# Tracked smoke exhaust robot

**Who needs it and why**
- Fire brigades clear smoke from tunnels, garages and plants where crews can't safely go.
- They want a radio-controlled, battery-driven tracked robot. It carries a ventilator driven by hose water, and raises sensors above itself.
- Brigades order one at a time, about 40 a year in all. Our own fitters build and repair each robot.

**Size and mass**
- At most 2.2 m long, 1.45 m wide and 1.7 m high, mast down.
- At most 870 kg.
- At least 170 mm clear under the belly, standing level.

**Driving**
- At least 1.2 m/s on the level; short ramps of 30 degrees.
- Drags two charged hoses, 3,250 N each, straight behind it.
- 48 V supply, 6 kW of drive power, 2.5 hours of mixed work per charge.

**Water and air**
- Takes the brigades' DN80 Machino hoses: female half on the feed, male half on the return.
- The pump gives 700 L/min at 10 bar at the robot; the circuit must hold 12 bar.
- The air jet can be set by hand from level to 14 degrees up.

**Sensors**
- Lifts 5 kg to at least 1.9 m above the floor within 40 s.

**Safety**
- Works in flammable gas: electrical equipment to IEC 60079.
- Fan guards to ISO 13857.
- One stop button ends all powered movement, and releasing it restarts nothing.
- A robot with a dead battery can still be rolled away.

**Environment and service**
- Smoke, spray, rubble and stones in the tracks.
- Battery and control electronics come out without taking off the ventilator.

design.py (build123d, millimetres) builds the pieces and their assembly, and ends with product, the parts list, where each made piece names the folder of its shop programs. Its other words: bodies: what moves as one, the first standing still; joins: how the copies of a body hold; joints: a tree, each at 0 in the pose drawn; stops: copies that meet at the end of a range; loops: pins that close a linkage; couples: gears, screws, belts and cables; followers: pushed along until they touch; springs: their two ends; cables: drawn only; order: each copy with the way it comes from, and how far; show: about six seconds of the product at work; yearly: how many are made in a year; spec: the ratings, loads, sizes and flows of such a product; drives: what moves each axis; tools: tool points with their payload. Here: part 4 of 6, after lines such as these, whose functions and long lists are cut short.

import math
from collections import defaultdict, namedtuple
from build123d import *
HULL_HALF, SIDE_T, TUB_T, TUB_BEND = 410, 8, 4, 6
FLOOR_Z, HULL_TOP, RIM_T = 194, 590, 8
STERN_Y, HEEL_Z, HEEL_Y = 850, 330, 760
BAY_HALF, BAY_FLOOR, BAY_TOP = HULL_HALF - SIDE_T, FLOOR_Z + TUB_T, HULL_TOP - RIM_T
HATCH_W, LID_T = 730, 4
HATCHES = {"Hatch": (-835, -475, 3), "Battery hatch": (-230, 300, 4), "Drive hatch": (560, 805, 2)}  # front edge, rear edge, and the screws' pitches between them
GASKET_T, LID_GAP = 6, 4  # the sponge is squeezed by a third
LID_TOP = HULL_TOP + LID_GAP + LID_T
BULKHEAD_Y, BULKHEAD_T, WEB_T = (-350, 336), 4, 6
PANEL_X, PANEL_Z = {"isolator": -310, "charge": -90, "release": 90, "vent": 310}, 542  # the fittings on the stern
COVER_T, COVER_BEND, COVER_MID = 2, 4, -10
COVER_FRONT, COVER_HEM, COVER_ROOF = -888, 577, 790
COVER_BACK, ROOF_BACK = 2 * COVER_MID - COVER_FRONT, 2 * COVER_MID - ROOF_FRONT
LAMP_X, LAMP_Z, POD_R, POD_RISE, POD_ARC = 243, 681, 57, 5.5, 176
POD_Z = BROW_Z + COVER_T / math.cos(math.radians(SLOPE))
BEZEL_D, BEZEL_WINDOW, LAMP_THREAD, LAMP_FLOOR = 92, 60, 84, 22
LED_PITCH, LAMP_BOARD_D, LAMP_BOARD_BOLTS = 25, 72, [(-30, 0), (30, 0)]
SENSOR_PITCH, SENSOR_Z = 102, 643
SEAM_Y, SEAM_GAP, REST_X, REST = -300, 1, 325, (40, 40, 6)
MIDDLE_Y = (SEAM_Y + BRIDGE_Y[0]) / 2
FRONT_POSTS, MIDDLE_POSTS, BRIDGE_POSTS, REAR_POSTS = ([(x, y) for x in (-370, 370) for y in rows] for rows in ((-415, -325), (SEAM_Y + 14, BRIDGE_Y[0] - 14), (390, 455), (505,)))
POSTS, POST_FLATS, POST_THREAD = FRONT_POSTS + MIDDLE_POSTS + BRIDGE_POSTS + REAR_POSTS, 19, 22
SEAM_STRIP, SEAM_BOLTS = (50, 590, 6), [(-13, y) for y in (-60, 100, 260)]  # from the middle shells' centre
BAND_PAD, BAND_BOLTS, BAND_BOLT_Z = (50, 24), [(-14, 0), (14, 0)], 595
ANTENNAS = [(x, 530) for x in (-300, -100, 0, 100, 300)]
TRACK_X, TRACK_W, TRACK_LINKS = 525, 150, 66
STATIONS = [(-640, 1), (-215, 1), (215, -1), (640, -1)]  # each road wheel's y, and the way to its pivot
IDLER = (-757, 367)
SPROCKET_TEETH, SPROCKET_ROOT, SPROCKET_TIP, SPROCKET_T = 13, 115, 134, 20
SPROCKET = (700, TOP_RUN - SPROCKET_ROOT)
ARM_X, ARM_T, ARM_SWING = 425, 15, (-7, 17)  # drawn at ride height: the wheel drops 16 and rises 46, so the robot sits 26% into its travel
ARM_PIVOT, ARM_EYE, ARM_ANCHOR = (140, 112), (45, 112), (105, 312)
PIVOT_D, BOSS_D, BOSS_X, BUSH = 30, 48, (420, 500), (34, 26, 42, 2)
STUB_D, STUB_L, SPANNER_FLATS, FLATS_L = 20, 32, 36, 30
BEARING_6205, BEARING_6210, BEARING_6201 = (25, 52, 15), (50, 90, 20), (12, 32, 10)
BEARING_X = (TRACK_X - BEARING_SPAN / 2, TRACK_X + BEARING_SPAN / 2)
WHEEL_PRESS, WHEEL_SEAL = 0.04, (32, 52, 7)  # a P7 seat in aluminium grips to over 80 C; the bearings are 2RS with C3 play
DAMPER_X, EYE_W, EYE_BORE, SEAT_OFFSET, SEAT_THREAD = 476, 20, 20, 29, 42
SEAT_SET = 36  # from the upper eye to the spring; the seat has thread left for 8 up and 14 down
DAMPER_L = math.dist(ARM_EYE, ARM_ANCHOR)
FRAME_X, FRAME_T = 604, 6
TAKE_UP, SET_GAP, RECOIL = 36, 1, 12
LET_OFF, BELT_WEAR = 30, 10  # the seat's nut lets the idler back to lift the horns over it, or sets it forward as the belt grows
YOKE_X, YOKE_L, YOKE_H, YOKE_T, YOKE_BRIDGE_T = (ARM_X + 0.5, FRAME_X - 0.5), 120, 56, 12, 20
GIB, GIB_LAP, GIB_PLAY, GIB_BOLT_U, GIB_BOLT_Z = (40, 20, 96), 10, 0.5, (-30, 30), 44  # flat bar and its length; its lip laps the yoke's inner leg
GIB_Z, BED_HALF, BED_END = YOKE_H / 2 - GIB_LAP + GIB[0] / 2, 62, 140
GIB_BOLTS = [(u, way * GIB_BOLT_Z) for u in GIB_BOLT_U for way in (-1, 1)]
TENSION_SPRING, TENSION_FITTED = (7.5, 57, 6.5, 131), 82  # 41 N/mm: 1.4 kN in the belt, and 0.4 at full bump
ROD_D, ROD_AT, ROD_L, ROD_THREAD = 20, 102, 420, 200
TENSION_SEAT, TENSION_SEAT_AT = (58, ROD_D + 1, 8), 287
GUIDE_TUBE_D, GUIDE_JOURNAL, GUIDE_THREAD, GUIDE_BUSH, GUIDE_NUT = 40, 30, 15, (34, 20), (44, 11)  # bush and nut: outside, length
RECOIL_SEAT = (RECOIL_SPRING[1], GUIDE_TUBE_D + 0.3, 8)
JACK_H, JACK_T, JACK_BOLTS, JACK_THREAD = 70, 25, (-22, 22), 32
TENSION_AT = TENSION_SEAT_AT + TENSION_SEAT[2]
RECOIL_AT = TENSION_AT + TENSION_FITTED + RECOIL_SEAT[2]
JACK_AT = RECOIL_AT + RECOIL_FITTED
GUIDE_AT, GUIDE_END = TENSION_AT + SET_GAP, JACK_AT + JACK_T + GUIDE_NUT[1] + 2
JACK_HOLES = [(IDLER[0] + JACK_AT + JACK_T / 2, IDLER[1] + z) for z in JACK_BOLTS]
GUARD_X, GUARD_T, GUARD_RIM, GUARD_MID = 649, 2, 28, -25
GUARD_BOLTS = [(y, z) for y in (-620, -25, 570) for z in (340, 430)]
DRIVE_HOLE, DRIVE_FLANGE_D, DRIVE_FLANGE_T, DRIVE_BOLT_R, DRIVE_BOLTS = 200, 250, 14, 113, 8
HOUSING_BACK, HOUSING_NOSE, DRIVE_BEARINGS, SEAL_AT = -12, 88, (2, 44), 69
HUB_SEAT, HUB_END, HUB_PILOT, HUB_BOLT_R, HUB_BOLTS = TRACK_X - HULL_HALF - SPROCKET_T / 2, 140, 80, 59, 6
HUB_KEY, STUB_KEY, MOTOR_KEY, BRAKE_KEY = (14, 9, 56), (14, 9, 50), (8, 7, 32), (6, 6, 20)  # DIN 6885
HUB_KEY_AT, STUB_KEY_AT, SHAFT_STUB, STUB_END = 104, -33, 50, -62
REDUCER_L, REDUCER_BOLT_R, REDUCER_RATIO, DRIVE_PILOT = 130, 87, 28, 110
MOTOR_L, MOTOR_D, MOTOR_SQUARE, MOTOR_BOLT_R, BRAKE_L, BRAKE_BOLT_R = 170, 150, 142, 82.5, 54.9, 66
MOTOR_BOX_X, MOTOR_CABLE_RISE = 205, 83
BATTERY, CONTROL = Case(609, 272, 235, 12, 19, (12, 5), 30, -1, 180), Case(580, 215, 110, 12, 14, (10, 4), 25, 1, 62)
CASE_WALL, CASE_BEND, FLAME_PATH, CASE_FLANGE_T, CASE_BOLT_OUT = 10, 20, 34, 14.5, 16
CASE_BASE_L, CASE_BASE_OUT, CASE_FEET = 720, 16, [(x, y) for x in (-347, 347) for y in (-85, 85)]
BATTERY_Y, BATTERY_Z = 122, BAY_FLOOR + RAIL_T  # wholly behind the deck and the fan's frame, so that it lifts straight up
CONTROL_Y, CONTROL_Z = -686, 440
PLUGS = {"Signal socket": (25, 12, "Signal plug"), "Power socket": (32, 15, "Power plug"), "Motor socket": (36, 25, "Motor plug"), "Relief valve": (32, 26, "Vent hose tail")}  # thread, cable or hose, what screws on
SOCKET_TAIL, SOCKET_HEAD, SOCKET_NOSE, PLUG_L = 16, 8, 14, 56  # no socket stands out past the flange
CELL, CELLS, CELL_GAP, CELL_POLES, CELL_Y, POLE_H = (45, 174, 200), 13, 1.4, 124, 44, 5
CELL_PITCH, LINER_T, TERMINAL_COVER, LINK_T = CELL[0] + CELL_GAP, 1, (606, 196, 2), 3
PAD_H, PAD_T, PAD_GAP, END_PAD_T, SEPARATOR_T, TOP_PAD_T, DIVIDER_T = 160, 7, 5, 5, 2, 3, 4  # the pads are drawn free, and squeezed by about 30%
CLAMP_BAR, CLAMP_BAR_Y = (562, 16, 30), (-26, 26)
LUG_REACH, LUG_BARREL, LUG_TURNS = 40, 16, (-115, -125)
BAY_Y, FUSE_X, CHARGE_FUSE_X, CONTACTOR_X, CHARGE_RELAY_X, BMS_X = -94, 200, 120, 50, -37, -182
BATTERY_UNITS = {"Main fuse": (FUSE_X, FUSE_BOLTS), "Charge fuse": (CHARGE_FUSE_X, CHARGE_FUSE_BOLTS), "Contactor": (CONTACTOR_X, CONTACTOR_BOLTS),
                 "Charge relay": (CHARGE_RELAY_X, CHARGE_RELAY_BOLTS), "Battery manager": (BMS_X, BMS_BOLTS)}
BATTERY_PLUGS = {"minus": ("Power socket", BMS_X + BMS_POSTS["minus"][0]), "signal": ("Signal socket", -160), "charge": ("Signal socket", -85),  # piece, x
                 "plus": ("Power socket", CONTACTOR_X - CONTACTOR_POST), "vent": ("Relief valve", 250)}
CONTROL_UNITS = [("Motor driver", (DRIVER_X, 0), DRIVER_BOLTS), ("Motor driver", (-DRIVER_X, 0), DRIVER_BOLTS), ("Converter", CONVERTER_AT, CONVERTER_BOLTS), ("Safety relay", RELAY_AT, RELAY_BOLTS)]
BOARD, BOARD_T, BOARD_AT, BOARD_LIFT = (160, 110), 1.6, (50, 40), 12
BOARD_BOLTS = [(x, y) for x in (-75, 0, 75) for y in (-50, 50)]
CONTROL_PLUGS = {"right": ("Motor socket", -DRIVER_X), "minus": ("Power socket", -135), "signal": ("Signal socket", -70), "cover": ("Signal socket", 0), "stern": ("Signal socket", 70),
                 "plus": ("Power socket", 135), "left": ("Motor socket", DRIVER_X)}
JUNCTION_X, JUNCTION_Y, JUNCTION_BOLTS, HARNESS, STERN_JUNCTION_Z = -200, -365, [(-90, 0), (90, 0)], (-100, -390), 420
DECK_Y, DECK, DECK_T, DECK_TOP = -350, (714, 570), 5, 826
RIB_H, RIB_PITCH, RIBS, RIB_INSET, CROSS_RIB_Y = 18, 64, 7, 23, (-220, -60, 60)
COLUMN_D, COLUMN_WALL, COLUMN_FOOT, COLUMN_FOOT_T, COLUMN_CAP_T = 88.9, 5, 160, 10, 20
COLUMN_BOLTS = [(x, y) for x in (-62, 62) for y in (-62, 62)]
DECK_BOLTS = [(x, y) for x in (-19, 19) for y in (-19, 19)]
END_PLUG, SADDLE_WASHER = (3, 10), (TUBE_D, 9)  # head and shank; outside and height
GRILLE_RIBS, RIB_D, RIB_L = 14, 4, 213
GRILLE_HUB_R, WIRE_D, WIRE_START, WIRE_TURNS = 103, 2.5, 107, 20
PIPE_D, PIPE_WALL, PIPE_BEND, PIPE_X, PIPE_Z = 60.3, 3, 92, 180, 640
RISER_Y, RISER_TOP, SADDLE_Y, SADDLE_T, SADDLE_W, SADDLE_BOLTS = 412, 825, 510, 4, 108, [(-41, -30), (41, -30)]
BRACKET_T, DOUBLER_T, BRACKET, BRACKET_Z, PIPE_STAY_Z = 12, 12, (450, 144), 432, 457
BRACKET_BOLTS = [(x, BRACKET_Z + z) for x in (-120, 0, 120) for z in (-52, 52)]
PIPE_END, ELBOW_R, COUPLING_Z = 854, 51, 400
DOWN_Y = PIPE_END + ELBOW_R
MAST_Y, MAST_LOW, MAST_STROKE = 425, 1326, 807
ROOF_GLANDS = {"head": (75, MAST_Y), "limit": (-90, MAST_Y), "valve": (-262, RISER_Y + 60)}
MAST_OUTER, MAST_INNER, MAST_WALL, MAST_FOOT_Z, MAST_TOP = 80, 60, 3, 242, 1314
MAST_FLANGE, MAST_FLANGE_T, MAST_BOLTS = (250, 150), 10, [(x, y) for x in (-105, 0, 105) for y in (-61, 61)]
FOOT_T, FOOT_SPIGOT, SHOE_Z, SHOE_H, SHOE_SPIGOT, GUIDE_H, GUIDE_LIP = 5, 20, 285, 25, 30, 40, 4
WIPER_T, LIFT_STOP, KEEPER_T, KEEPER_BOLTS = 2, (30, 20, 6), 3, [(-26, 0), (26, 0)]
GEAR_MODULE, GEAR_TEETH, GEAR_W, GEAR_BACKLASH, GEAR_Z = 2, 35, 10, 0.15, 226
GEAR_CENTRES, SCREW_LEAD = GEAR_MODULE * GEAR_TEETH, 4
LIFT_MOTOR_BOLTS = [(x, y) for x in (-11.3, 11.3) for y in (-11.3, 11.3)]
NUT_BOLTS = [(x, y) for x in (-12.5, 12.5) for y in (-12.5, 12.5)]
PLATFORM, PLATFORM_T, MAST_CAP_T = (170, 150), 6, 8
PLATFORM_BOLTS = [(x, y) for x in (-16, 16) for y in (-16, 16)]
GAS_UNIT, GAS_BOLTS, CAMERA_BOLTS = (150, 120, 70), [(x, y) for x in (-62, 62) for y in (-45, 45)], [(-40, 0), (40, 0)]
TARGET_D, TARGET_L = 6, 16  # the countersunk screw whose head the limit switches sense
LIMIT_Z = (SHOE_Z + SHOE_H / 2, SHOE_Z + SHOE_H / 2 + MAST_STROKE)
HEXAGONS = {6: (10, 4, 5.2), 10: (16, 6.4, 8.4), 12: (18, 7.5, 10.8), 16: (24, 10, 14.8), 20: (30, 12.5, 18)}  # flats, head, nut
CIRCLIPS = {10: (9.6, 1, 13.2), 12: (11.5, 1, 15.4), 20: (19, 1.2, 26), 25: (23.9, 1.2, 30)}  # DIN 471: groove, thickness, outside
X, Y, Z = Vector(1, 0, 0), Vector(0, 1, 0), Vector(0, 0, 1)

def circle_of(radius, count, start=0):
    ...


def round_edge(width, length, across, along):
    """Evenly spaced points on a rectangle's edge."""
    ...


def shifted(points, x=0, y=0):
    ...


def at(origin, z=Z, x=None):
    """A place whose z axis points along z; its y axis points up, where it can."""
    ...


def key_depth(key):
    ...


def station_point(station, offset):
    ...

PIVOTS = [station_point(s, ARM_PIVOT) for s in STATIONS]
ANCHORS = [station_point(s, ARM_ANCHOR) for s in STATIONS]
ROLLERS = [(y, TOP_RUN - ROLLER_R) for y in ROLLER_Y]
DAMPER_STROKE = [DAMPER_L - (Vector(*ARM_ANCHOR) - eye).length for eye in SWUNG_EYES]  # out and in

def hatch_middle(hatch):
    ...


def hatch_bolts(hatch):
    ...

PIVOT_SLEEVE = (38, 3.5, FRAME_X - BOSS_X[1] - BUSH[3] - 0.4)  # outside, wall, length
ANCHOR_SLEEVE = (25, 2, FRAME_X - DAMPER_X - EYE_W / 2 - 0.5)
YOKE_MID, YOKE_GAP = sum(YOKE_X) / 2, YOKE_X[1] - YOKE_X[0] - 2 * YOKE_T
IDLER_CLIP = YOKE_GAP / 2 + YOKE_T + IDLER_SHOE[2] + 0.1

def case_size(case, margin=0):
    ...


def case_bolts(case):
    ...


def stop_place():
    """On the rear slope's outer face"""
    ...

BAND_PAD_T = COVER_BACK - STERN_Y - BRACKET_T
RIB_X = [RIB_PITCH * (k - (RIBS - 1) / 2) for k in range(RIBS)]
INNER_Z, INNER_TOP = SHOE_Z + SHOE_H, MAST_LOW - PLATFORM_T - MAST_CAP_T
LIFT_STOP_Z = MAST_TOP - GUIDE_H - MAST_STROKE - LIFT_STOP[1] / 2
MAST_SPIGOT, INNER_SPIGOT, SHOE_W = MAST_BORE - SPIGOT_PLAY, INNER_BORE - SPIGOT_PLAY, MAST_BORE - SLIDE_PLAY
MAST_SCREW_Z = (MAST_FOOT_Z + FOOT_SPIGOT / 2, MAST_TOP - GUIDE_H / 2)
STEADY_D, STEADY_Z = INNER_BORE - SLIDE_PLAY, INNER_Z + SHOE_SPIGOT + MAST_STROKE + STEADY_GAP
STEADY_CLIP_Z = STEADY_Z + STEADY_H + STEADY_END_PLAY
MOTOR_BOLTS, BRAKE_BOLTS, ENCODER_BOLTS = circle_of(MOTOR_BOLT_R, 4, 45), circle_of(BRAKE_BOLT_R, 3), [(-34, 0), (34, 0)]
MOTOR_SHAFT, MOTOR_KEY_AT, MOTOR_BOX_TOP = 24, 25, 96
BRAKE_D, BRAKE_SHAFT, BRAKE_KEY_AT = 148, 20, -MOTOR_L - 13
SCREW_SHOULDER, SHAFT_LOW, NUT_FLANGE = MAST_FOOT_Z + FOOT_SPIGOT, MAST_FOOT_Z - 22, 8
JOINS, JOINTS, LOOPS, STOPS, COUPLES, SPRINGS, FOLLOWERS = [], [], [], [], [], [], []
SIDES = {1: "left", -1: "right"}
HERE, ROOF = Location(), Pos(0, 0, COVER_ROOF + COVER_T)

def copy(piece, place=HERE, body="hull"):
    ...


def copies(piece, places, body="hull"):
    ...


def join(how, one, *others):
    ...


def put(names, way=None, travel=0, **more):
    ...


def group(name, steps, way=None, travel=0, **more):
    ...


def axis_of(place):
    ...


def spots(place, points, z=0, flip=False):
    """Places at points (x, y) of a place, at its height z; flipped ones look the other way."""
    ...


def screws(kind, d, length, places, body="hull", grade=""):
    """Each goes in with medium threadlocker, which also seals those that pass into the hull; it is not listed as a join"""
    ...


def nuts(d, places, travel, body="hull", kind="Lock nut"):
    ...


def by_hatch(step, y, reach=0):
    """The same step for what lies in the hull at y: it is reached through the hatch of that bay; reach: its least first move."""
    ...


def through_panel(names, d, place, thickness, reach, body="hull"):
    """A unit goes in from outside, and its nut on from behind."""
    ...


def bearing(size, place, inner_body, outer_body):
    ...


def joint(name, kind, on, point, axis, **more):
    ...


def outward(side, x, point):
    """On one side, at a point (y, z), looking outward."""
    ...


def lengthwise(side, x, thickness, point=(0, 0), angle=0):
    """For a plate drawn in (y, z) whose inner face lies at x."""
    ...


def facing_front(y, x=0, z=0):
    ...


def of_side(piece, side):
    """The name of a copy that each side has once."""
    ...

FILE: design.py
def build_drive(s):
    """Housing, shaft, reducer, motor, brake and encoder go through the hull side as one cartridge, bedded in flange sealant."""
    wheel, rotor, out = f"{SIDES[s]} sprocket", f"{SIDES[s]} rotor", X * s
    origin = outward(s, HULL_HALF, SPROCKET)
    gearbox = origin * Pos(0, 0, HOUSING_BACK)
    motor = gearbox * Pos(0, 0, -REDUCER_L)
    tail = motor * Pos(0, 0, -MOTOR_L) * Rot(180, 0, 0)
    key_place = lambda base, key, d, z: base * Plane((d / 2 - key_depth(key), 0, z), Z, X).location
    housing, shaft = copy("Drive housing", origin), copy("Drive shaft", origin, wheel)
    inner, outer = (bearing(6210, origin * Pos(0, 0, z), wheel, "hull") for z in DRIVE_BEARINGS)
    spacer = copy("Bearing spacer", origin * Pos(0, 0, DRIVE_BEARINGS[0] + BEARING_6210[2]), wheel)
    seal = copy("Shaft seal", origin * Pos(0, 0, SEAL_AT + 10) * Rot(180, 0, 0))
    keys = [copy("Hub key", key_place(origin, HUB_KEY, BEARING_6210[0], HUB_KEY_AT), wheel), copy("Reducer key", key_place(origin, STUB_KEY, SHAFT_STUB, STUB_KEY_AT), wheel),
            copy("Motor key", key_place(motor, MOTOR_KEY, MOTOR_SHAFT, MOTOR_KEY_AT), rotor), copy("Brake key", key_place(motor, BRAKE_KEY, BRAKE_SHAFT, BRAKE_KEY_AT), rotor)]
    reducer = [copy("Reducer case", gearbox), copy("Reducer output", gearbox, wheel), copy("Reducer input", gearbox, rotor)]
    machine = [copy("Motor stator", motor), copy("Motor rotor", motor, rotor)]
    brake = [copy("Brake body", tail), copy("Brake disc", tail, rotor)]
    encoder = [copy("Encoder body", tail * Pos(0, 0, BRAKE_L)), copy("Encoder hub", tail * Pos(0, 0, BRAKE_L), rotor)]
    hub = copy("Sprocket hub", origin, wheel)
    join("press", housing, inner[1], outer[1], seal)
    join("press", shaft, inner[0], outer[0])
    join("clamp", machine[1], encoder[1])
    motor_steps = [put(machine), put(keys[2:], Y * s, 20), put(brake, -out, 80), screws("Cap screw", 6, 65, spots(tail, BRAKE_BOLTS, BRAKE_L)),
                   put(encoder, -out, 25), screws("Cap screw", 4, 10, spots(tail, ENCODER_BOLTS, BRAKE_L + 3))]
    steps = [put(housing), put(inner, -out, 45), put(shaft, -out, 160), put(spacer, out, 120), put(outer, out, 100), put(seal, out, 75),
             *[put(key, path=[[0, 12 * s, 0], [80 * s * way, 0, 0]]) for key, way in zip(keys, (1, -1))], put(hub, out, 80), put(copy("Hub washer", origin * Pos(0, 0, HUB_END), wheel), out, 10), screws("Bolt", 16, 35, spots(origin, [(0, 0)], HUB_END + 8), wheel),
             put(reducer, -out, 70), screws("Cap screw", 10, 35, spots(gearbox, circle_of(REDUCER_BOLT_R, 4), -14, True)),
             *group(f"{SIDES[s]} motor", motor_steps, -out, 55), screws("Cap screw", 10, 40, spots(motor, MOTOR_BOLTS, -16, True))]
    joint(wheel, "hinge", "hull", (s * TRACK_X, *SPROCKET), X)
    joint(rotor, "hinge", "hull", (s * MOTOR_BOX_X, *SPROCKET), X)
    COUPLES.append({"follows": rotor, "drive": wheel, "ratio": REDUCER_RATIO, "between": [reducer[2], reducer[1]], "unit": True})
    return [*group(f"{SIDES[s]} drive", steps, out, 420), screws("Cap screw", 8, 25, spots(origin, circle_of(DRIVE_BOLT_R, DRIVE_BOLTS, 22.5), DRIVE_FLANGE_T))]


def fit_sprocket(s):
    """It goes on after the rear damper, which passes behind its teeth."""
    seat, wheel = outward(s, HULL_HALF + HUB_SEAT, SPROCKET), f"{SIDES[s]} sprocket"
    return [put(copy("Sprocket", seat, wheel), X * s, 110), screws("Cap screw", 12, 35, spots(seat, circle_of(HUB_BOLT_R, HUB_BOLTS), SPROCKET_T), wheel)]


def build_wheel(s, piece, name, point, axle, carrier):
    """A twin wheel with its two bearings, their spacer and the inboard seal; the belt turns it."""
    out, width = X * s, BEARING_6205[2]
    wheel = copy(piece, outward(s, TRACK_X, point), name)
    inner, outer = (bearing(6205, outward(s, x, point), carrier, name) for x in (BEARING_X[0], BEARING_X[1] - width))
    spacer, seal = copy("Wheel spacer", outward(s, BEARING_X[0] + width, point), carrier), copy("Wheel seal", outward(s, BEARING_X[0] - 1 - WHEEL_SEAL[2], point), name)
    join("press", wheel, inner[1], outer[1], seal)
    join("press", axle, inner[0], outer[0])
    joint(name, "hinge", carrier, (s * TRACK_X, *point), X)
    COUPLES.append({"follows": name, "drive": f"{SIDES[s]} sprocket", "between": [wheel, of_side("Sprocket", s)], "belt": of_side("Track", s)})
    return wheel, [put(wheel), put(inner, -out, 45), put(spacer, out, 90), put(outer, out, 45), put(seal, -out, 30)]


def fit_wheel(s, piece, name, point, axle, carrier):
    """Pressed on its axle by the inner rings, clipped and capped."""
    out, (wheel, steps) = X * s, build_wheel(s, piece, name, point, axle, carrier)
    clip, cap = copy("Circlip 25", outward(s, BEARING_X[1] + 0.15, point), carrier), copy("Wheel cap", outward(s, BEARING_X[1] + 1, point), name)
    join("snap", axle, clip)
    join("press", wheel, cap)
    return [*group(name + " on bearings", steps, out, 115), put(clip, out, 30), put(cap, out, 30)]


def fit_tensioner(s):
    """Idler, yoke, rod, springs and jack block go on as one, in under the front roller, and the gibs follow from the front; the recoil spring is closed in a press."""
    body, recoil, wheel_body, out = f"{SIDES[s]} tensioner", f"{SIDES[s]} recoil", f"{SIDES[s]} idler", X * s
    behind = lambda u, way=1: at((s * TRACK_X, IDLER[0] + u, IDLER[1]), Y * way, out)
    ends = lambda reach: [at((s * (YOKE_MID + way * reach), *IDLER), out * way) for way in (-1, 1)]
    bridge, axle = copy("Yoke bridge", behind(YOKE_L - YOKE_BRIDGE_T), body), copy("Idler axle", outward(s, YOKE_MID, IDLER), body)
    legs = copies("Idler slider", [lengthwise(s, x, YOKE_T, IDLER, 180) for x in (YOKE_X[0], YOKE_X[1] - YOKE_T)], body)
    shoes, clips = copies("Idler shoe", ends(YOKE_GAP / 2 + YOKE_T), body), copies("Circlip 25", ends(IDLER_CLIP + 0.05), body)
    wheel, hub = build_wheel(s, "Road wheel", wheel_body, IDLER, axle, body)
    seal = copy("Wheel seal", at((s * (BEARING_X[1] + 1 + WHEEL_SEAL[2]), *IDLER), -out), wheel_body)
    sleeves = [copy("Inner idler sleeve", at((s * BEARING_X[0], *IDLER), -out), body), copy("Outer idler sleeve", outward(s, BEARING_X[1], IDLER), body)]
    join("weld", bridge, *legs)
    join("press", axle, *legs, *shoes)
    join("snap", axle, *clips)
    join("press", wheel, seal)
    steps = [put(bridge), put(legs, -Y, 30), *group(wheel_body + " on bearings", [*hub, put(seal, out, 30), put(sleeves[0], -out, 30), put(sleeves[1], out, 30)], -Y, 130), put(axle, out, 210)]
    for way, shoe, clip in zip((-1, 1), shoes, clips):
        steps += [put(shoe, out * way, 15), put(clip, out * way, 10)]

    tie, seat, spring = (copy(piece, behind(u), body) for piece, u in (("Tension rod", ROD_AT), ("Tension seat", TENSION_SEAT_AT), ("Tension spring", TENSION_AT)))
    tube, collar, nut = (copy(piece, behind(u), recoil) for piece, u in (("Guide tube", GUIDE_AT), ("Recoil seat", RECOIL_AT - RECOIL_SEAT[2]), ("Recoil nut", JACK_AT + JACK_T)))
    stiff = copy("Recoil spring", behind(RECOIL_AT))
    jack, bush = copy("Jack block", outward(s, HULL_HALF, (JACK_HOLES[0][0], IDLER[1]))), copy("Guide bush", behind(JACK_AT + (JACK_T - GUIDE_BUSH[1]) / 2))
    join("weld", tube, collar)
    join("press", jack, bush)
    threaded = [put(tie), nuts(ROD_D, [behind(TENSION_SEAT_AT, -1)], ROD_THREAD, body), nuts(ROD_D, [behind(YOKE_L + HEXAGONS[ROD_D][2], -1)], 40, body, "Nut")]
    pack = [put(tube), put(collar, -Y, 100), put(stiff, Y, 210), *group(f"{SIDES[s]} jack block", [put(jack), put(bush, Y, 25)], Y, 45), put(nut, Y, 15)]
    steps += [*group(f"{SIDES[s]} rod with nuts", threaded, Y, 25), put(seat, Y, 240), put(spring, Y, 240), *group(recoil + " pack", pack, Y, 240)]

    joint(recoil, "slide", "hull", behind(JACK_AT).position, Y, range=[0, RECOIL])
    joint(body, "slide", recoil, behind(RECOIL_AT).position, -Y, range=[-SET_GAP, TAKE_UP + BELT_WEAR])
    STOPS.extend([{"joint": recoil, "at": 0, "between": [nut, jack]}, {"joint": recoil, "at": RECOIL, "between": [tube, jack]},
                  {"joint": body, "at": -SET_GAP, "between": [seat, tube]}, {"joint": body, "at": TAKE_UP + BELT_WEAR, "between": [shoes[1], of_side("Side frame", s)]}])
    FOLLOWERS.append({"joint": body, "between": [wheel, of_side("Track", s)], "toward": 1})
    SPRINGS.append({"copy": spring, "from": [body, list(behind(TENSION_AT).position)], "to": [recoil, list(behind(TENSION_AT + TENSION_FITTED).position)]})
    SPRINGS.append({"copy": stiff, "from": [recoil, list(behind(RECOIL_AT).position)], "to": ["hull", list(behind(JACK_AT).position)]})
    gibs = copies("Slider gib", [at((s * (ARM_X + GIB[1] / 2), IDLER[0], IDLER[1] + way * GIB_Z), Y * way * s, Z * way) for way in (-1, 1)])
    inside = lambda points: [at((s * BAY_HALF, *p), -out) for p in points]
    return [*group(body + " with idler", steps, path=[[14 * s, 0, 0], [0, 0, -8], [220 * s, 0, 0]]), by_hatch(screws("Bolt", 12, 30, inside(JACK_HOLES)), JACK_HOLES[0][0], 100),
            put(gibs, -Y, 180), by_hatch(screws("Bolt", 12, 40, inside(shifted(GIB_BOLTS, *IDLER))), IDLER[0], 140)]


def fit_station(s, number):
    """Road arm, wheel and coil-over damper; a wheel that drops into a dip takes the belt with it."""
    station, out = STATIONS[number], X * s
    arm_body, wheel_body, tube_body, rod_body = (f"{SIDES[s]} {part} {number + 1}" for part in ("arm", "wheel", "damper", "damper rod"))
    centre, pivot, eye, anchor = (station_point(station, p) for p in ((0, 0), ARM_PIVOT, ARM_EYE, ARM_ANCHOR))
    way = station[1]
    arm = copy("Road arm", at((s * (ARM_X + ARM_T / 2) - way * ARM_T / 2, *centre), X * way), arm_body)
    boss, axle, pin = copy("Arm boss", outward(s, BOSS_X[0], pivot), arm_body), copy("Wheel axle", outward(s, ARM_X + ARM_T, centre), arm_body), copy("Damper pin", outward(s, ARM_X + ARM_T, eye), arm_body)
    bushes = copies("Arm bush", [outward(s, BOSS_X[0], pivot) * Rot(180, 0, 0), outward(s, BOSS_X[1], pivot)], arm_body)
    join("weld", arm, boss, axle, pin)
    join("press", boss, *bushes)
    arm_steps = [put(arm), put([boss, axle, pin], out, 30), put(bushes[0], -out, 30), put(bushes[1], out, 30), *fit_wheel(s, "Road wheel", wheel_body, centre, axle, arm_body)]
    along = (Vector(0, *anchor) - Vector(0, *eye)).normalized()
    top = at((s * DAMPER_X, *anchor), along, X)
    damper = [copy("Damper body", top, tube_body), copy("Damper rod", top, rod_body)]
    spring = copy("End spring" if station in (STATIONS[0], STATIONS[-1]) else "Road spring", top * Pos(0, 0, SEAT_OFFSET - DAMPER_L), tube_body)
    seat = copy("Spring seat", top * Pos(0, 0, -SEAT_SET), tube_body)
    clip = copy("Circlip 20", outward(s, DAMPER_X + EYE_W / 2 + 0.35, eye), arm_body)
    join("snap", pin, clip)
    joint(arm_body, "hinge", "hull", (s * ARM_X, *pivot), X * -way, range=list(ARM_SWING))
    joint(tube_body, "hinge", "hull", (s * DAMPER_X, *anchor), X)
    joint(rod_body, "slide", tube_body, (s * DAMPER_X, *eye), along, range=DAMPER_STROKE)
    LOOPS.append({"between": [rod_body, arm_body], "at": [s * DAMPER_X, *eye], "axis": list(X)})
    STOPS.extend({"joint": arm_body, "at": angle, "between": damper} for angle in ARM_SWING)
    SPRINGS.append({"copy": spring, "from": [rod_body, list((top * Pos(0, 0, SEAT_OFFSET - DAMPER_L)).position)], "to": [tube_body, list((top * Pos(0, 0, -SEAT_SET)).position)]})
    return [*group(arm_body + " with wheel", arm_steps, out, 200), *group(tube_body + " with spring", [put(damper), put(spring, along, 200), put(seat, along, 50)], out, 150), put(clip, out, 15)]


def fit_running_gear(s):
    out = X * s
    pins = copies("Pivot pin", [outward(s, HULL_HALF, p) for p in PIVOTS]) + copies("Anchor pin", [outward(s, HULL_HALF, p) for p in ANCHORS])
    axles = copies("Roller axle", [outward(s, HULL_HALF, p) for p in ROLLERS])
    steps = [put(pins + axles, out, STUB_L + 5), *[by_hatch(nuts(20, [at((s * BAY_HALF, *p), -out)], 100), p[0]) for p in PIVOTS + ANCHORS + ROLLERS]]
    for number, (axle, point) in enumerate(zip(axles, ROLLERS)):
        steps += fit_wheel(s, "Return roller", f"{SIDES[s]} roller {number + 1}", point, axle, "hull")
    for number in range(len(STATIONS)):
        steps += fit_station(s, number)
    steps += fit_sprocket(s) + fit_tensioner(s)
    sleeves = copies("Pivot sleeve", [outward(s, FRAME_X - PIVOT_SLEEVE[2], p) for p in PIVOTS]) + copies("Anchor sleeve", [outward(s, FRAME_X - ANCHOR_SLEEVE[2], p) for p in ANCHORS])
    belt = put(copy("Track", lengthwise(s, TRACK_X, 0)), in_place="wound")  # an endless belt, worked over the wheels with the idler let off
    return steps + [put(sleeves, out, 125), belt, put(copy("Side frame", lengthwise(s, FRAME_X, FRAME_T)), out, 20),
                    screws("Cap screw", 10, 25, [outward(s, FRAME_X + FRAME_T, p) for p in PIVOTS + ANCHORS]), screws("Bolt", 12, 30, [outward(s, FRAME_X + FRAME_T, p) for p in JACK_HOLES])]


def fit_guard(s):
    inside = outward(s, GUARD_X - GUARD_T, (GUARD_MID, 0))
    plate, top, bottom = (copy(piece, inside) for piece in ("Guard plate", "Guard top rim", "Guard bottom rim"))
    posts = copies("Guard post", [outward(s, FRAME_X + FRAME_T, p) for p in GUARD_BOLTS])
    join("weld", plate, top, bottom, *posts)
    return [*group(f"{SIDES[s]} guard", [put(plate), put(posts, X * -s, 20), put(top, X * -s, 20), put(bottom, X * -s, 20)], X * s, 40),
            screws("Button screw", 6, 45, [outward(s, GUARD_X, p) for p in GUARD_BOLTS])]


BATTERY_FLOOR, CONTROL_FLOOR = Pos(0, BATTERY_Y, BATTERY_Z + BATTERY.base_t), Pos(0, CONTROL_Y, CONTROL_Z + CONTROL.base_t)
BOARD_PLACE = CONTROL_FLOOR * Pos(*BOARD_AT, BOARD_LIFT) * Rot(0, 0, 180)


def socket_place(case, floor, x, out=0):
    """On the outside of a case's socket wall, looking outward."""
    return floor * at((x, case.facing * (case.width / 2 + CASE_WALL + out), case.socket_z), Y * case.facing)


def open_case(name, case, floor, flange_piece):
    """Base, walls and flange, welded."""
    height = case.height - CASE_FLANGE_T
    base, three, flange = (copy(piece, floor * Pos(0, 0, z)) for piece, z in ((f"{name} base", -case.base_t), (f"{name} socket wall", 0), (flange_piece, height)))
    fourth = copy(f"{name} wall", floor * at((0, -case.facing * case.width / 2, height / 2), Y * -case.facing))
    for plate in (base, flange):
        join("weld", plate, three, fourth)
    join("weld", three, fourth)
    return [put(base), put(three, Z, 20), put(fourth, Y * -case.facing, 20), put(flange, Z, 20)]


def close_case(name, case, floor, plugs, lining=(), eyes=False):
    """The sockets go in and are wired before the lid goes on; lining: the steps that line the lid; eyes: the four corner screws are lifting eyes."""
    top = floor * Pos(0, 0, case.height + case.lid_t)
    lid, corners = copy(f"{name} lid", top * Pos(0, 0, -case.lid_t)), round_edge(*case_size(case, CASE_BOLT_OUT), 1, 1) * eyes
    sockets = [copy(piece, socket_place(case, floor, x)) for piece, x in plugs.values()]
    steps = [put(sockets, Y * case.facing, 50), *(group(f"{name.lower()} lid", [put(lid), *lining], Z, 60) if lining else [put(lid, Z, 20)]),
             screws("Cap screw", 10, case.screw_l, spots(top, [p for p in case_bolts(case) if p not in corners]), grade="10.9")]
    return steps + ([put(copies("Eye bolt", spots(top, corners)), Z, case.screw_l + 2)] if eyes else [])


def lower_case(name, case, floor, plugs, steps):
    """It goes through its hatch closed; it is bolted down, and the harness's plugs are screwed on."""
    leads = [copy(PLUGS[piece][2], socket_place(case, floor, x, SOCKET_HEAD)) for piece, x in plugs.values()]
    return [*group(name, steps, Z, 420), screws("Cap screw", 8, case.base_t + 10, spots(floor, CASE_FEET)), put(leads, path=[[0, case.facing * (SOCKET_NOSE + 4), 0], [0, 0, 250]])]


def fit_unit(piece, place, bolts, d=4, length=8, travel=240):
    return [put(copy(piece, place), axis_of(place), travel), screws("Cap screw", d, length, spots(place, bolts, 4))]


CELL_X, POLE_TOP = [CELL_PITCH * (k - (CELLS - 1) / 2) for k in range(CELLS)], LINER_T + CELL[2] + POLE_H
LUGS = [(x, CELL_Y - math.copysign(CELL_POLES / 2, x), turn) for x, turn in zip((CELL_X[0], CELL_X[-1]), LUG_TURNS)]


def build_battery():
    """A crane lifts it by its four eyes, straight up behind the deck, and carries it out sideways under the hoses."""
    floor = BATTERY_FLOOR
    steps = open_case("Battery", BATTERY, floor, "Case flange")
    front, back = CELL_Y - CELL[1] / 2, CELL_Y + CELL[1] / 2
    divider, liner = copy("Cell divider", floor * facing_front(front - PAD_GAP, z=PAD_H / 2)), copy("Cell liner", floor * Pos(0, CELL_Y, 0))
    join("weld", "Battery base-1", divider)
    side_pads = copies("Cell side pad", [floor * facing_front(y, z=LINER_T + PAD_H / 2) for y in (front - PAD_GAP + PAD_T, back + PAD_GAP)])
    end_pads = copies("Cell end pad", [floor * outward(s, BATTERY.length / 2 - END_PAD_T, (CELL_Y, LINER_T + PAD_H / 2)) for s in SIDES])
    join("glue", "Battery base-1", liner)
    join("glue", "Battery socket wall-1", *end_pads)
    join("glue", divider, side_pads[0])
    join("glue", "Battery wall-1", side_pads[1])
    steps += [put(divider, Z, 240), put(liner, Z, 240), put(side_pads, Z, 240), put(end_pads, Z, 240)]

    cells = copies("Cell", [floor * Pos(x, CELL_Y, LINER_T) * Rot(0, 0, 180 * k) for k, x in enumerate(CELL_X)])
    separators = copies("Cell separator", [floor * at((x + CELL[0] / 2, CELL_Y, LINER_T + CELL[2] / 2), X) for x in CELL_X[:-1]])
    stack = [put(cells[0])]
    for before, separator, cell in zip(cells, separators, cells[1:]):
        join("glue", separator, before, cell)
        stack += [put(separator, X, 10), put(cell, X, 10)]
    links = [floor * Pos(x + CELL_PITCH / 2, CELL_Y - (-1) ** k * CELL_POLES / 2, POLE_TOP) for k, x in enumerate(CELL_X[:-1])]
    lugs = [floor * Pos(x, y, POLE_TOP) * Rot(0, 0, turn) for x, y, turn in LUGS]
    poles = [p for link in links for p in spots(link, [(-CELL_PITCH / 2, 0), (CELL_PITCH / 2, 0)], LINK_T)] + [lug * Pos(0, 0, LINK_T) for lug in lugs]
    steps += [*group("cell stack", stack, Z, 240), put(copies("Cell link", links) + copies("Cable lug", lugs), Z, 40), screws("Cap screw", 6, 10, poles)]
    for piece, (x, bolts) in BATTERY_UNITS.items():
        steps += fit_unit(piece, floor * Pos(x, BAY_Y, 0), bolts)

    ceiling = floor * Pos(0, 0, BATTERY.height - TERMINAL_COVER[2])
    cover = copy("Terminal cover", ceiling)
    bars = copies("Cell clamp bar", [ceiling * at((-CLAMP_BAR[0] / 2, CELL_Y + y, -CLAMP_BAR[2] / 2), X) for y in CLAMP_BAR_Y])
    top_pads = copies("Cell top pad", [ceiling * Pos(0, CELL_Y + y, -CLAMP_BAR[2] - TOP_PAD_T) for y in CLAMP_BAR_Y])
    join("glue", cover, "Battery lid-1", *bars)
    for bar, pad in zip(bars, top_pads):
        join("glue", bar, pad)
    steps += close_case("Battery", BATTERY, floor, BATTERY_PLUGS, [put(cover, -Z, 10), put(bars, -Z, 10), put(top_pads, -Z, 10)], eyes=True)
    return lower_case("battery", BATTERY, floor, BATTERY_PLUGS, steps)


def build_control_box():
    floor = CONTROL_FLOOR
    steps = open_case("Control", CONTROL, floor, "Control flange")
    for piece, centre, bolts in CONTROL_UNITS:
        steps += fit_unit(piece, floor * Pos(*centre, 0), bolts, travel=140)
    steps += [put(copies("Board spacer", spots(BOARD_PLACE, BOARD_BOLTS, -BOARD_LIFT)), Z, 140), put(copy("Main board", BOARD_PLACE), Z, 130),
              screws("Cap screw", 3, 6, spots(BOARD_PLACE, BOARD_BOLTS, BOARD_T))]
    return lower_case("control box", CONTROL, floor, CONTROL_PLUGS, steps + close_case("Control", CONTROL, floor, CONTROL_PLUGS))


def fit_stern():
    outside = {name: at((x, STERN_Y, PANEL_Z), Y) for name, x in PANEL_X.items()}
    fittings = [step for piece, name in (("Charging socket", "charge"), ("Release socket", "release"), ("Vent outlet", "vent"))
                for step in through_panel(copy(piece, outside[name]), 30, outside[name], TUB_T, 32)]
    box = at((JUNCTION_X, BULKHEAD_Y[1] + BULKHEAD_T / 2, STERN_JUNCTION_Z), Y)
    return [put(copy("Isolator", outside["isolator"] * Pos(0, 0, -TUB_T)), path=[[0, -110, 0], [0, 0, 100]]), put(copy("Panel nut M30", outside["isolator"]), Y, 50), *fittings,
            put(copy("Junction box", box), path=[[0, 226, 0], [0, 0, 250]]), by_hatch(screws("Cap screw", 6, 16, spots(box, JUNCTION_BOLTS, 4)), BULKHEAD_Y[1] + 16),
            by_hatch(nuts(6, spots(box, JUNCTION_BOLTS, -BULKHEAD_T, True), 12), BULKHEAD_Y[1] - 16)]


def build_mast():
    """The mast hangs in the hull from its flange, which is bedded in sealant."""
    level = lambda z, x=0: Pos(x, MAST_Y, z)
    both_faces = lambda width, z: [at((0, MAST_Y + way * width / 2, z), Y * way) for way in (-1, 1)]
    side_screws = lambda width, z, length, body="hull": [screws("Button screw", 5, length, [face], body) for face in both_faces(width, z)]
    tube, flange = copy("Mast tube", level(MAST_FOOT_Z)), copy("Mast flange", level(HULL_TOP))
    foot, screw = copy("Mast foot", level(MAST_FOOT_Z)), copy("Lead screw", level(SCREW_SHOULDER), "lift screw")
    rings = bearing(6201, level(SCREW_SHOULDER - BEARING_6201[2]), "lift screw", "hull")
    clip = copy("Circlip 12", level(SCREW_SHOULDER - BEARING_6201[2] - CIRCLIPS[12][1] - 0.05), "lift screw")
    steady, top_clip = copy("Screw steady", level(STEADY_Z), "lift screw"), copy("Circlip 10", level(STEADY_CLIP_Z + 0.05), "lift screw")
    motor = [copy("Lift motor", level(MAST_FOOT_Z, GEAR_CENTRES)), copy("Lift motor shaft", level(MAST_FOOT_Z, GEAR_CENTRES), "lift motor")]
    gears = [copy("Lift gear", level(GEAR_Z, x) * Rot(0, 180, 0), body) for x, body in ((0, "lift screw"), (GEAR_CENTRES, "lift motor"))]
    shoe, nut, inner, cap = (copy(piece, level(z), "lift") for piece, z in (("Lift shoe", SHOE_Z), ("Lead nut", SHOE_Z), ("Lift tube", INNER_Z), ("Lift cap", INNER_TOP)))
    stops = copies("Lift stop", both_faces(MAST_INNER, LIFT_STOP_Z), "lift")
    guide, wiper = copy("Lift guide", level(MAST_TOP) * Rot(180, 0, 0)), copy("Mast wiper", level(MAST_TOP + GUIDE_LIP))
    inserts = copies("Insert M5", both_faces(MAST_SPIGOT, MAST_SCREW_Z[1]))
    join("weld", tube, flange)
    join("weld", inner, cap, *stops)
    join("press", foot, rings[1])
    join("press", screw, rings[0])
    join("snap", screw, clip, top_clip)
    join("press", guide, *inserts)  # set with heat
    join("glue", guide, wiper)
    joint("lift", "slide", "hull", (0, MAST_Y, MAST_TOP), Z, range=[0, MAST_STROKE])
    joint("lift screw", "hinge", "hull", (0, MAST_Y, SCREW_SHOULDER), Z)
    joint("lift motor", "hinge", "hull", (GEAR_CENTRES, MAST_Y, MAST_FOOT_Z), Z)
    COUPLES.append({"follows": "lift screw", "drive": "lift", "ratio": -360 / SCREW_LEAD, "between": [screw, nut], "unit": True})
    COUPLES.append({"follows": "lift motor", "drive": "lift screw", "ratio": -1, "between": gears[::-1]})
    STOPS.extend([{"joint": "lift", "at": 0, "between": ["Sensor platform-1", wiper]}, {"joint": "lift", "at": MAST_STROKE, "between": [stops[0], guide]}])
    slide = [put(inner), put(cap, Z, 10), *[put(stop, Y * way, 10) for stop, way in zip(stops, (-1, 1))]]
    seat = [put(foot), put(rings, Z, 20), put(copy("Bearing keeper", level(SCREW_SHOULDER)), Z, 10), screws("Cap screw", 5, 10, spots(level(SCREW_SHOULDER + KEEPER_T), KEEPER_BOLTS))]
    steps = [put([screw, nut]), put(shoe, Z, 900), screws("Cap screw", 4, 16, spots(level(SHOE_Z - NUT_FLANGE), NUT_BOLTS, flip=True), "lift"),
             put(steady, Z, 30), put(top_clip, Z, 20), *group("lift tube", slide, Z, 880),
             *side_screws(MAST_INNER, INNER_Z + SHOE_SPIGOT / 2, 16, "lift"), screws("Countersunk screw", TARGET_D, TARGET_L, [at((-SHOE_W / 2, MAST_Y, LIMIT_Z[0]), -X)], "lift"),
             *group("foot with bearing", seat, -Z, 70), put(clip, -Z, 40), put(motor, Z, 45),
             screws("Cap screw", 4, 10, spots(level(MAST_FOOT_Z - FOOT_T, GEAR_CENTRES), LIFT_MOTOR_BOLTS, flip=True))]
    for gear, x, body in zip(gears, (0, GEAR_CENTRES), ("lift screw", "lift motor")):
        steps += [put(gear, -Z, 30), screws("Set screw", 4, 8, [at((x, MAST_Y + 11, GEAR_Z + GEAR_W / 2), Y)], body)]
    steps += [*group("mast tube", [put(tube), put(flange, -Z, 370)], Z, 1100), *side_screws(MAST_OUTER, MAST_SCREW_Z[0], 10),
              *group("guide", [put(guide), *[put(insert, Y * way, 10) for insert, way in zip(inserts, (-1, 1))]], Z, 70), put(wiper, Z, 10),
              *side_screws(MAST_OUTER, MAST_SCREW_Z[1], 8), put(copy("Limit switch", at((-MAST_OUTER / 2, MAST_Y, LIMIT_Z[0]), -X)), -X, 10)]
    return [*group("mast", steps, Z, 400), screws("Cap screw", 8, 18, spots(level(HULL_TOP + MAST_FLANGE_T), MAST_BOLTS))]


def fit_sensor_head():
    top = Pos(0, MAST_Y, MAST_LOW)
    return [put(copy("Limit switch", at((-MAST_OUTER / 2, MAST_Y, LIMIT_Z[1]), -X)), -X, 10),
            put(copy("Sensor platform", top * Pos(0, 0, -PLATFORM_T), "lift"), Z, 10), screws("Cap screw", 6, 16, spots(top, PLATFORM_BOLTS), "lift"),
            put(copy("Gas unit", top, "lift"), Z, 20), screws("Cap screw", 6, 16, spots(top, GAS_BOLTS, -PLATFORM_T, True), "lift"),
            put(copy("Mast camera", top * Pos(0, 0, GAS_UNIT[2]), "lift"), Z, 10), screws("Cap screw", 6, 16, spots(top, CAMERA_BOLTS, GAS_UNIT[2] + 4), "lift")]


def close_hatch(hatch, path):
    """path: the lid's way out."""
    rim = Pos(0, hatch_middle(hatch), HULL_TOP)
    return [put(copy(f"{hatch} lid", rim * Pos(0, 0, LID_GAP)), path=path), screws("Button screw", 8, 16, spots(rim, hatch_bolts(hatch), LID_GAP + LID_T))]


def close_hull():
    """The drives' hatch stays open until the rear cover goes on."""
    foot, tube, cap = (copy(piece, Pos(0, DECK_Y, z)) for piece, z in (("Column foot", HULL_TOP), ("Column tube", HULL_TOP + COLUMN_FOOT_T), ("Column cap", DECK_TOP - DECK_T - COLUMN_CAP_T)))
    join("weld", tube, foot, cap)
    gaskets, spacers = ([copy(f"{hatch} {piece}", Pos(0, hatch_middle(hatch), HULL_TOP)) for hatch in HATCHES] for piece in ("gasket", "spacer"))
    join("glue", "Hull rim-1", *gaskets)
    return [put(copy("Gland M20", Pos(*HARNESS, HULL_TOP)), Z, 15), put(gaskets + spacers, Z, 20), *close_hatch("Hatch", [[0, 0, 40]]), *close_hatch("Battery hatch", [[0, 0, 40], [900, 0, 0]]),
            *group("column", [put(foot), put(tube, Z, 10), put(cap, Z, 10)], Z, 20), screws("Cap screw", 8, 18, spots(Pos(0, DECK_Y, HULL_TOP), COLUMN_BOLTS, COLUMN_FOOT_T)),
            *fit_unit("Junction box", Pos(JUNCTION_X, JUNCTION_Y, HULL_TOP), JUNCTION_BOLTS, 6, 12, 20), *fit_unit("Radio", Pos(-JUNCTION_X, JUNCTION_Y, HULL_TOP), JUNCTION_BOLTS, 6, 12, 20),
            screws("Set screw", 8, 25, spots(Pos(0, 0, BAY_TOP + 25), POSTS)), put(copies("Cover post", spots(Pos(0, 0, HULL_TOP), POSTS)), Z, 25)]

def fit_pipes():
    """Feed and return, TIG-welded into their stay and saddles."""
    bracket, stay = copy("Pipe bracket", facing_front(STERN_Y + BRACKET_T)), copy("Pipe stay", Pos(0, STERN_Y + BRACKET_T, PIPE_STAY_Z))
    join("weld", bracket, stay)
    steps = [put(bracket), put(stay, Y, 10)]
    for s in SIDES:
        x, low = s * PIPE_X, COUPLING_Z + ELBOW_R
        pipe, saddle, down = copy("Water pipe", Pos(x, 0, 0)), copy("Pipe saddle", at((x, SADDLE_Y, HULL_TOP), X)), copy("Down pipe", Pos(x, DOWN_Y, low))
        elbows = copies("Pipe elbow", [at((x, PIPE_END, PIPE_Z), Y), at((x, DOWN_Y, low), -Z)])
        nipples = copies("Pipe nipple", [at((x, DOWN_Y + ELBOW_R, COUPLING_Z), Y), Pos(x, RISER_Y, RISER_TOP)])
        join("weld", pipe, saddle, elbows[0], nipples[1])
        join("weld", down, stay, *elbows)
        join("weld", elbows[1], nipples[0])
        run_steps = [put(pipe), put(saddle, Y, 500), put(nipples[1], Z, 10), put(elbows[0], Y, 10), put(down, -Z, 10)]
        steps += [*group(f"{SIDES[s]} pipe", run_steps, Z, 40), put(elbows[1], -Z, 10), put(nipples[0], Y, 10)]
    return [*group("pipework", steps, path=[[0, 0, 14], [0, 35, 0], [0, 0, 250]]), screws("Bolt", 12, 30, [at((x, STERN_Y + BRACKET_T, z), Y) for x, z in BRACKET_BOLTS]),
            screws("Cap screw", 8, 12, [p for s in SIDES for p in spots(Pos(s * PIPE_X, SADDLE_Y, HULL_TOP), SADDLE_BOLTS, SADDLE_T)])]


def fit_lamp(s):
    face = facing_front(COVER_FRONT - COVER_T, s * LAMP_X, LAMP_Z)
    bezel, glass, body = (copy(piece, face) for piece in ("Lamp bezel", "Lamp glass", "Lamp body"))
    board = copy("Lamp board", face * Pos(0, 0, -LAMP_FLOOR))
    lenses = copies("LED lens", spots(face, [(x * LED_PITCH / 2, y * LED_PITCH / 2) for x in (-1, 1) for y in (-1, 1)], BOARD_T - LAMP_FLOOR))
    join("glue", bezel, glass)
    join("glue", board, *lenses)
    light = [put(body), put(board, -Y, 30), screws("Cap screw", 3, 6, spots(face, LAMP_BOARD_BOLTS, BOARD_T - LAMP_FLOOR)), put(lenses, -Y, 30),
             put(copy("Lamp seal", face * Pos(0, 0, -16.5)), -Y, 25),
             put(copy("Gland M12", spots(face, [(0, 0)], -LAMP_FLOOR - 18, True)[0]), Y, 10)]
    return [*group(f"{SIDES[s]} bezel", [put(bezel), put(glass, Y, 20)], -Y, 25), *group(f"{SIDES[s]} lamp", light, path=[[0, 25, 0], [0, 0, -160]])]


def weld_cover(shell, band, turn):
    """One end of the cover; its seams are TIG-welded and ground flush before painting."""
    out, turned = -Y.rotate(Axis.Z, turn), Pos(0, COVER_MID, 0) * Rot(0, 0, turn) * Pos(0, -COVER_MID, 0)
    corners = [copy(piece, turned) for piece in ("Left corner", "Right corner")]
    rests = copies("Cover rest", [turned * Pos(s * REST_X, COVER_FRONT + REST[1] / 2, LID_TOP) for s in SIDES])
    join("weld", shell, *corners, band)
    join("weld", band, *corners, *rests)
    return [put(shell), put(corners, out, 40), put(band, out, 20), put(rests, -Z, 40)]


def fit_through_cover(fittings):
    return [step for pieces, d, place, reach in fittings for step in through_panel([copy(piece, place) for piece in pieces], d, place, COVER_T, reach)]


def fit_front_cover():
    shell, band = copy("Front shell"), copy("Front band", facing_front(COVER_FRONT))
    pods = copies("Lamp pod", [Pos(s * LAMP_X, COVER_FRONT, POD_Z) * Rot(POD_RISE, 0, 0) for s in SIDES])
    join("weld", shell, *pods)
    join("weld", band, *pods)
    nose = [facing_front(COVER_FRONT - COVER_T, k * SENSOR_PITCH, SENSOR_Z) for k in (-1, 0, 1)]
    fittings = [(("Range sensor", "Range window"), 30, nose[0], 52), (("Dome camera", "Camera dome"), 30, nose[1], 47), (("Thermometer",), 16, nose[2], 42)]
    steps = [*weld_cover(shell, band, 0), put(pods, Z, 40), *fit_lamp(1), *fit_lamp(-1), *fit_through_cover(fittings)]
    return [*group("front cover", steps, -Y, 620), screws("Button screw", 8, 16, spots(ROOF, FRONT_POSTS))]


def fit_bridge():
    steps = [put(copy("Bridge shell")), *fit_through_cover([(("Gland M12",), 12, p, 10) for p in spots(ROOF, ROOF_GLANDS.values())])]
    return [*group("bridge", steps, Z, 760), screws("Button screw", 8, 16, spots(ROOF, BRIDGE_POSTS))]


def fit_middle_cover():
    middle = Pos(0, MIDDLE_Y, 0)
    left, right = copies("Middle shell", [HERE, middle * Rot(0, 0, 180) * middle.inverse()])
    seam = copy("Seam strip", middle * Pos(0, 0, COVER_ROOF - SEAM_STRIP[2]))
    join("weld", left, seam)
    return [*group("left middle cover", [put(left), put(seam, -Z, 10)], X, 700), put(right, -X, 700),
            screws("Button screw", 8, 16, spots(ROOF, MIDDLE_POSTS)), screws("Button screw", 6, 10, spots(middle * ROOF, SEAM_BOLTS))]


def fit_rear_cover():
    tail, seat = at((0, COVER_BACK + COVER_T, SENSOR_Z), Y), at((0, COVER_BACK, BAND_BOLT_Z), Y)
    fittings = [(("Dome camera", "Camera dome"), 30, tail, 47), (("Stop button", "Stop button head"), 22, stop_place(), 49), *[(("Antenna",), 16, p, 16) for p in spots(ROOF, ANTENNAS)]]
    band, pad = copy("Rear band", at((0, COVER_BACK, 0), Y)), copy("Band pad", seat * Pos(0, 0, -BAND_PAD_T))
    join("weld", band, pad)
    steps = [*weld_cover(copy("Rear shell"), band, 180), put(pad, -Y, 10), *fit_through_cover(fittings)]
    return [*group("rear cover", steps, Z, 300), screws("Button screw", 8, 16, spots(ROOF, REAR_POSTS)), screws("Button screw", 6, 20, spots(seat, BAND_BOLTS, COVER_T))]


def build_deck():
    top = Pos(0, DECK_Y, DECK_TOP)
    deck = copy("Deck plate", top * Pos(0, 0, -DECK_T))
    long = copies("Long rib", [top * at((x, 0, 0), X) for x in RIB_X])
    cross = copies("Cross rib", [top * facing_front(y) for y in CROSS_RIB_Y])
    join("weld", deck, *long, *cross)
    return [*group("deck", [put(deck), put(long, Z, 10), put(cross, Z, 25)], Z, 20), screws("Cap screw", 12, 25, spots(top, DECK_BOLTS))]


def fit_grille(face, ring, start, way, rib="Grille rib", rib_d=RIB_D):
    """Ribs on the back of a ring, and the spiral spot-welded across them, in front where way is 1 and behind where it is -1."""
    ribs = copies(rib, [face * Rot(0, 0, 90 + 360 * k / GRILLE_RIBS) * at((start, 0, -rib_d / 2), X) for k in range(GRILLE_RIBS)], "fan tilt")
    wire = copy("Grille wire", face * Pos(0, 0, -rib_d / 2 + way * ((rib_d + WIRE_D) / 2 - 0.02)), "fan tilt")
    join("weld", ring, *ribs)
    join("weld", wire, *ribs)
    return ribs, [put(ribs, Y, 10), put(wire, Y * -way, 10)]


def end_plug(tube, end, way, body="hull"):
    plug = copy("End plug", at(end, way), body)
    join("press", tube, plug)
    return put(plug, way, END_PLUG[1] + 5)
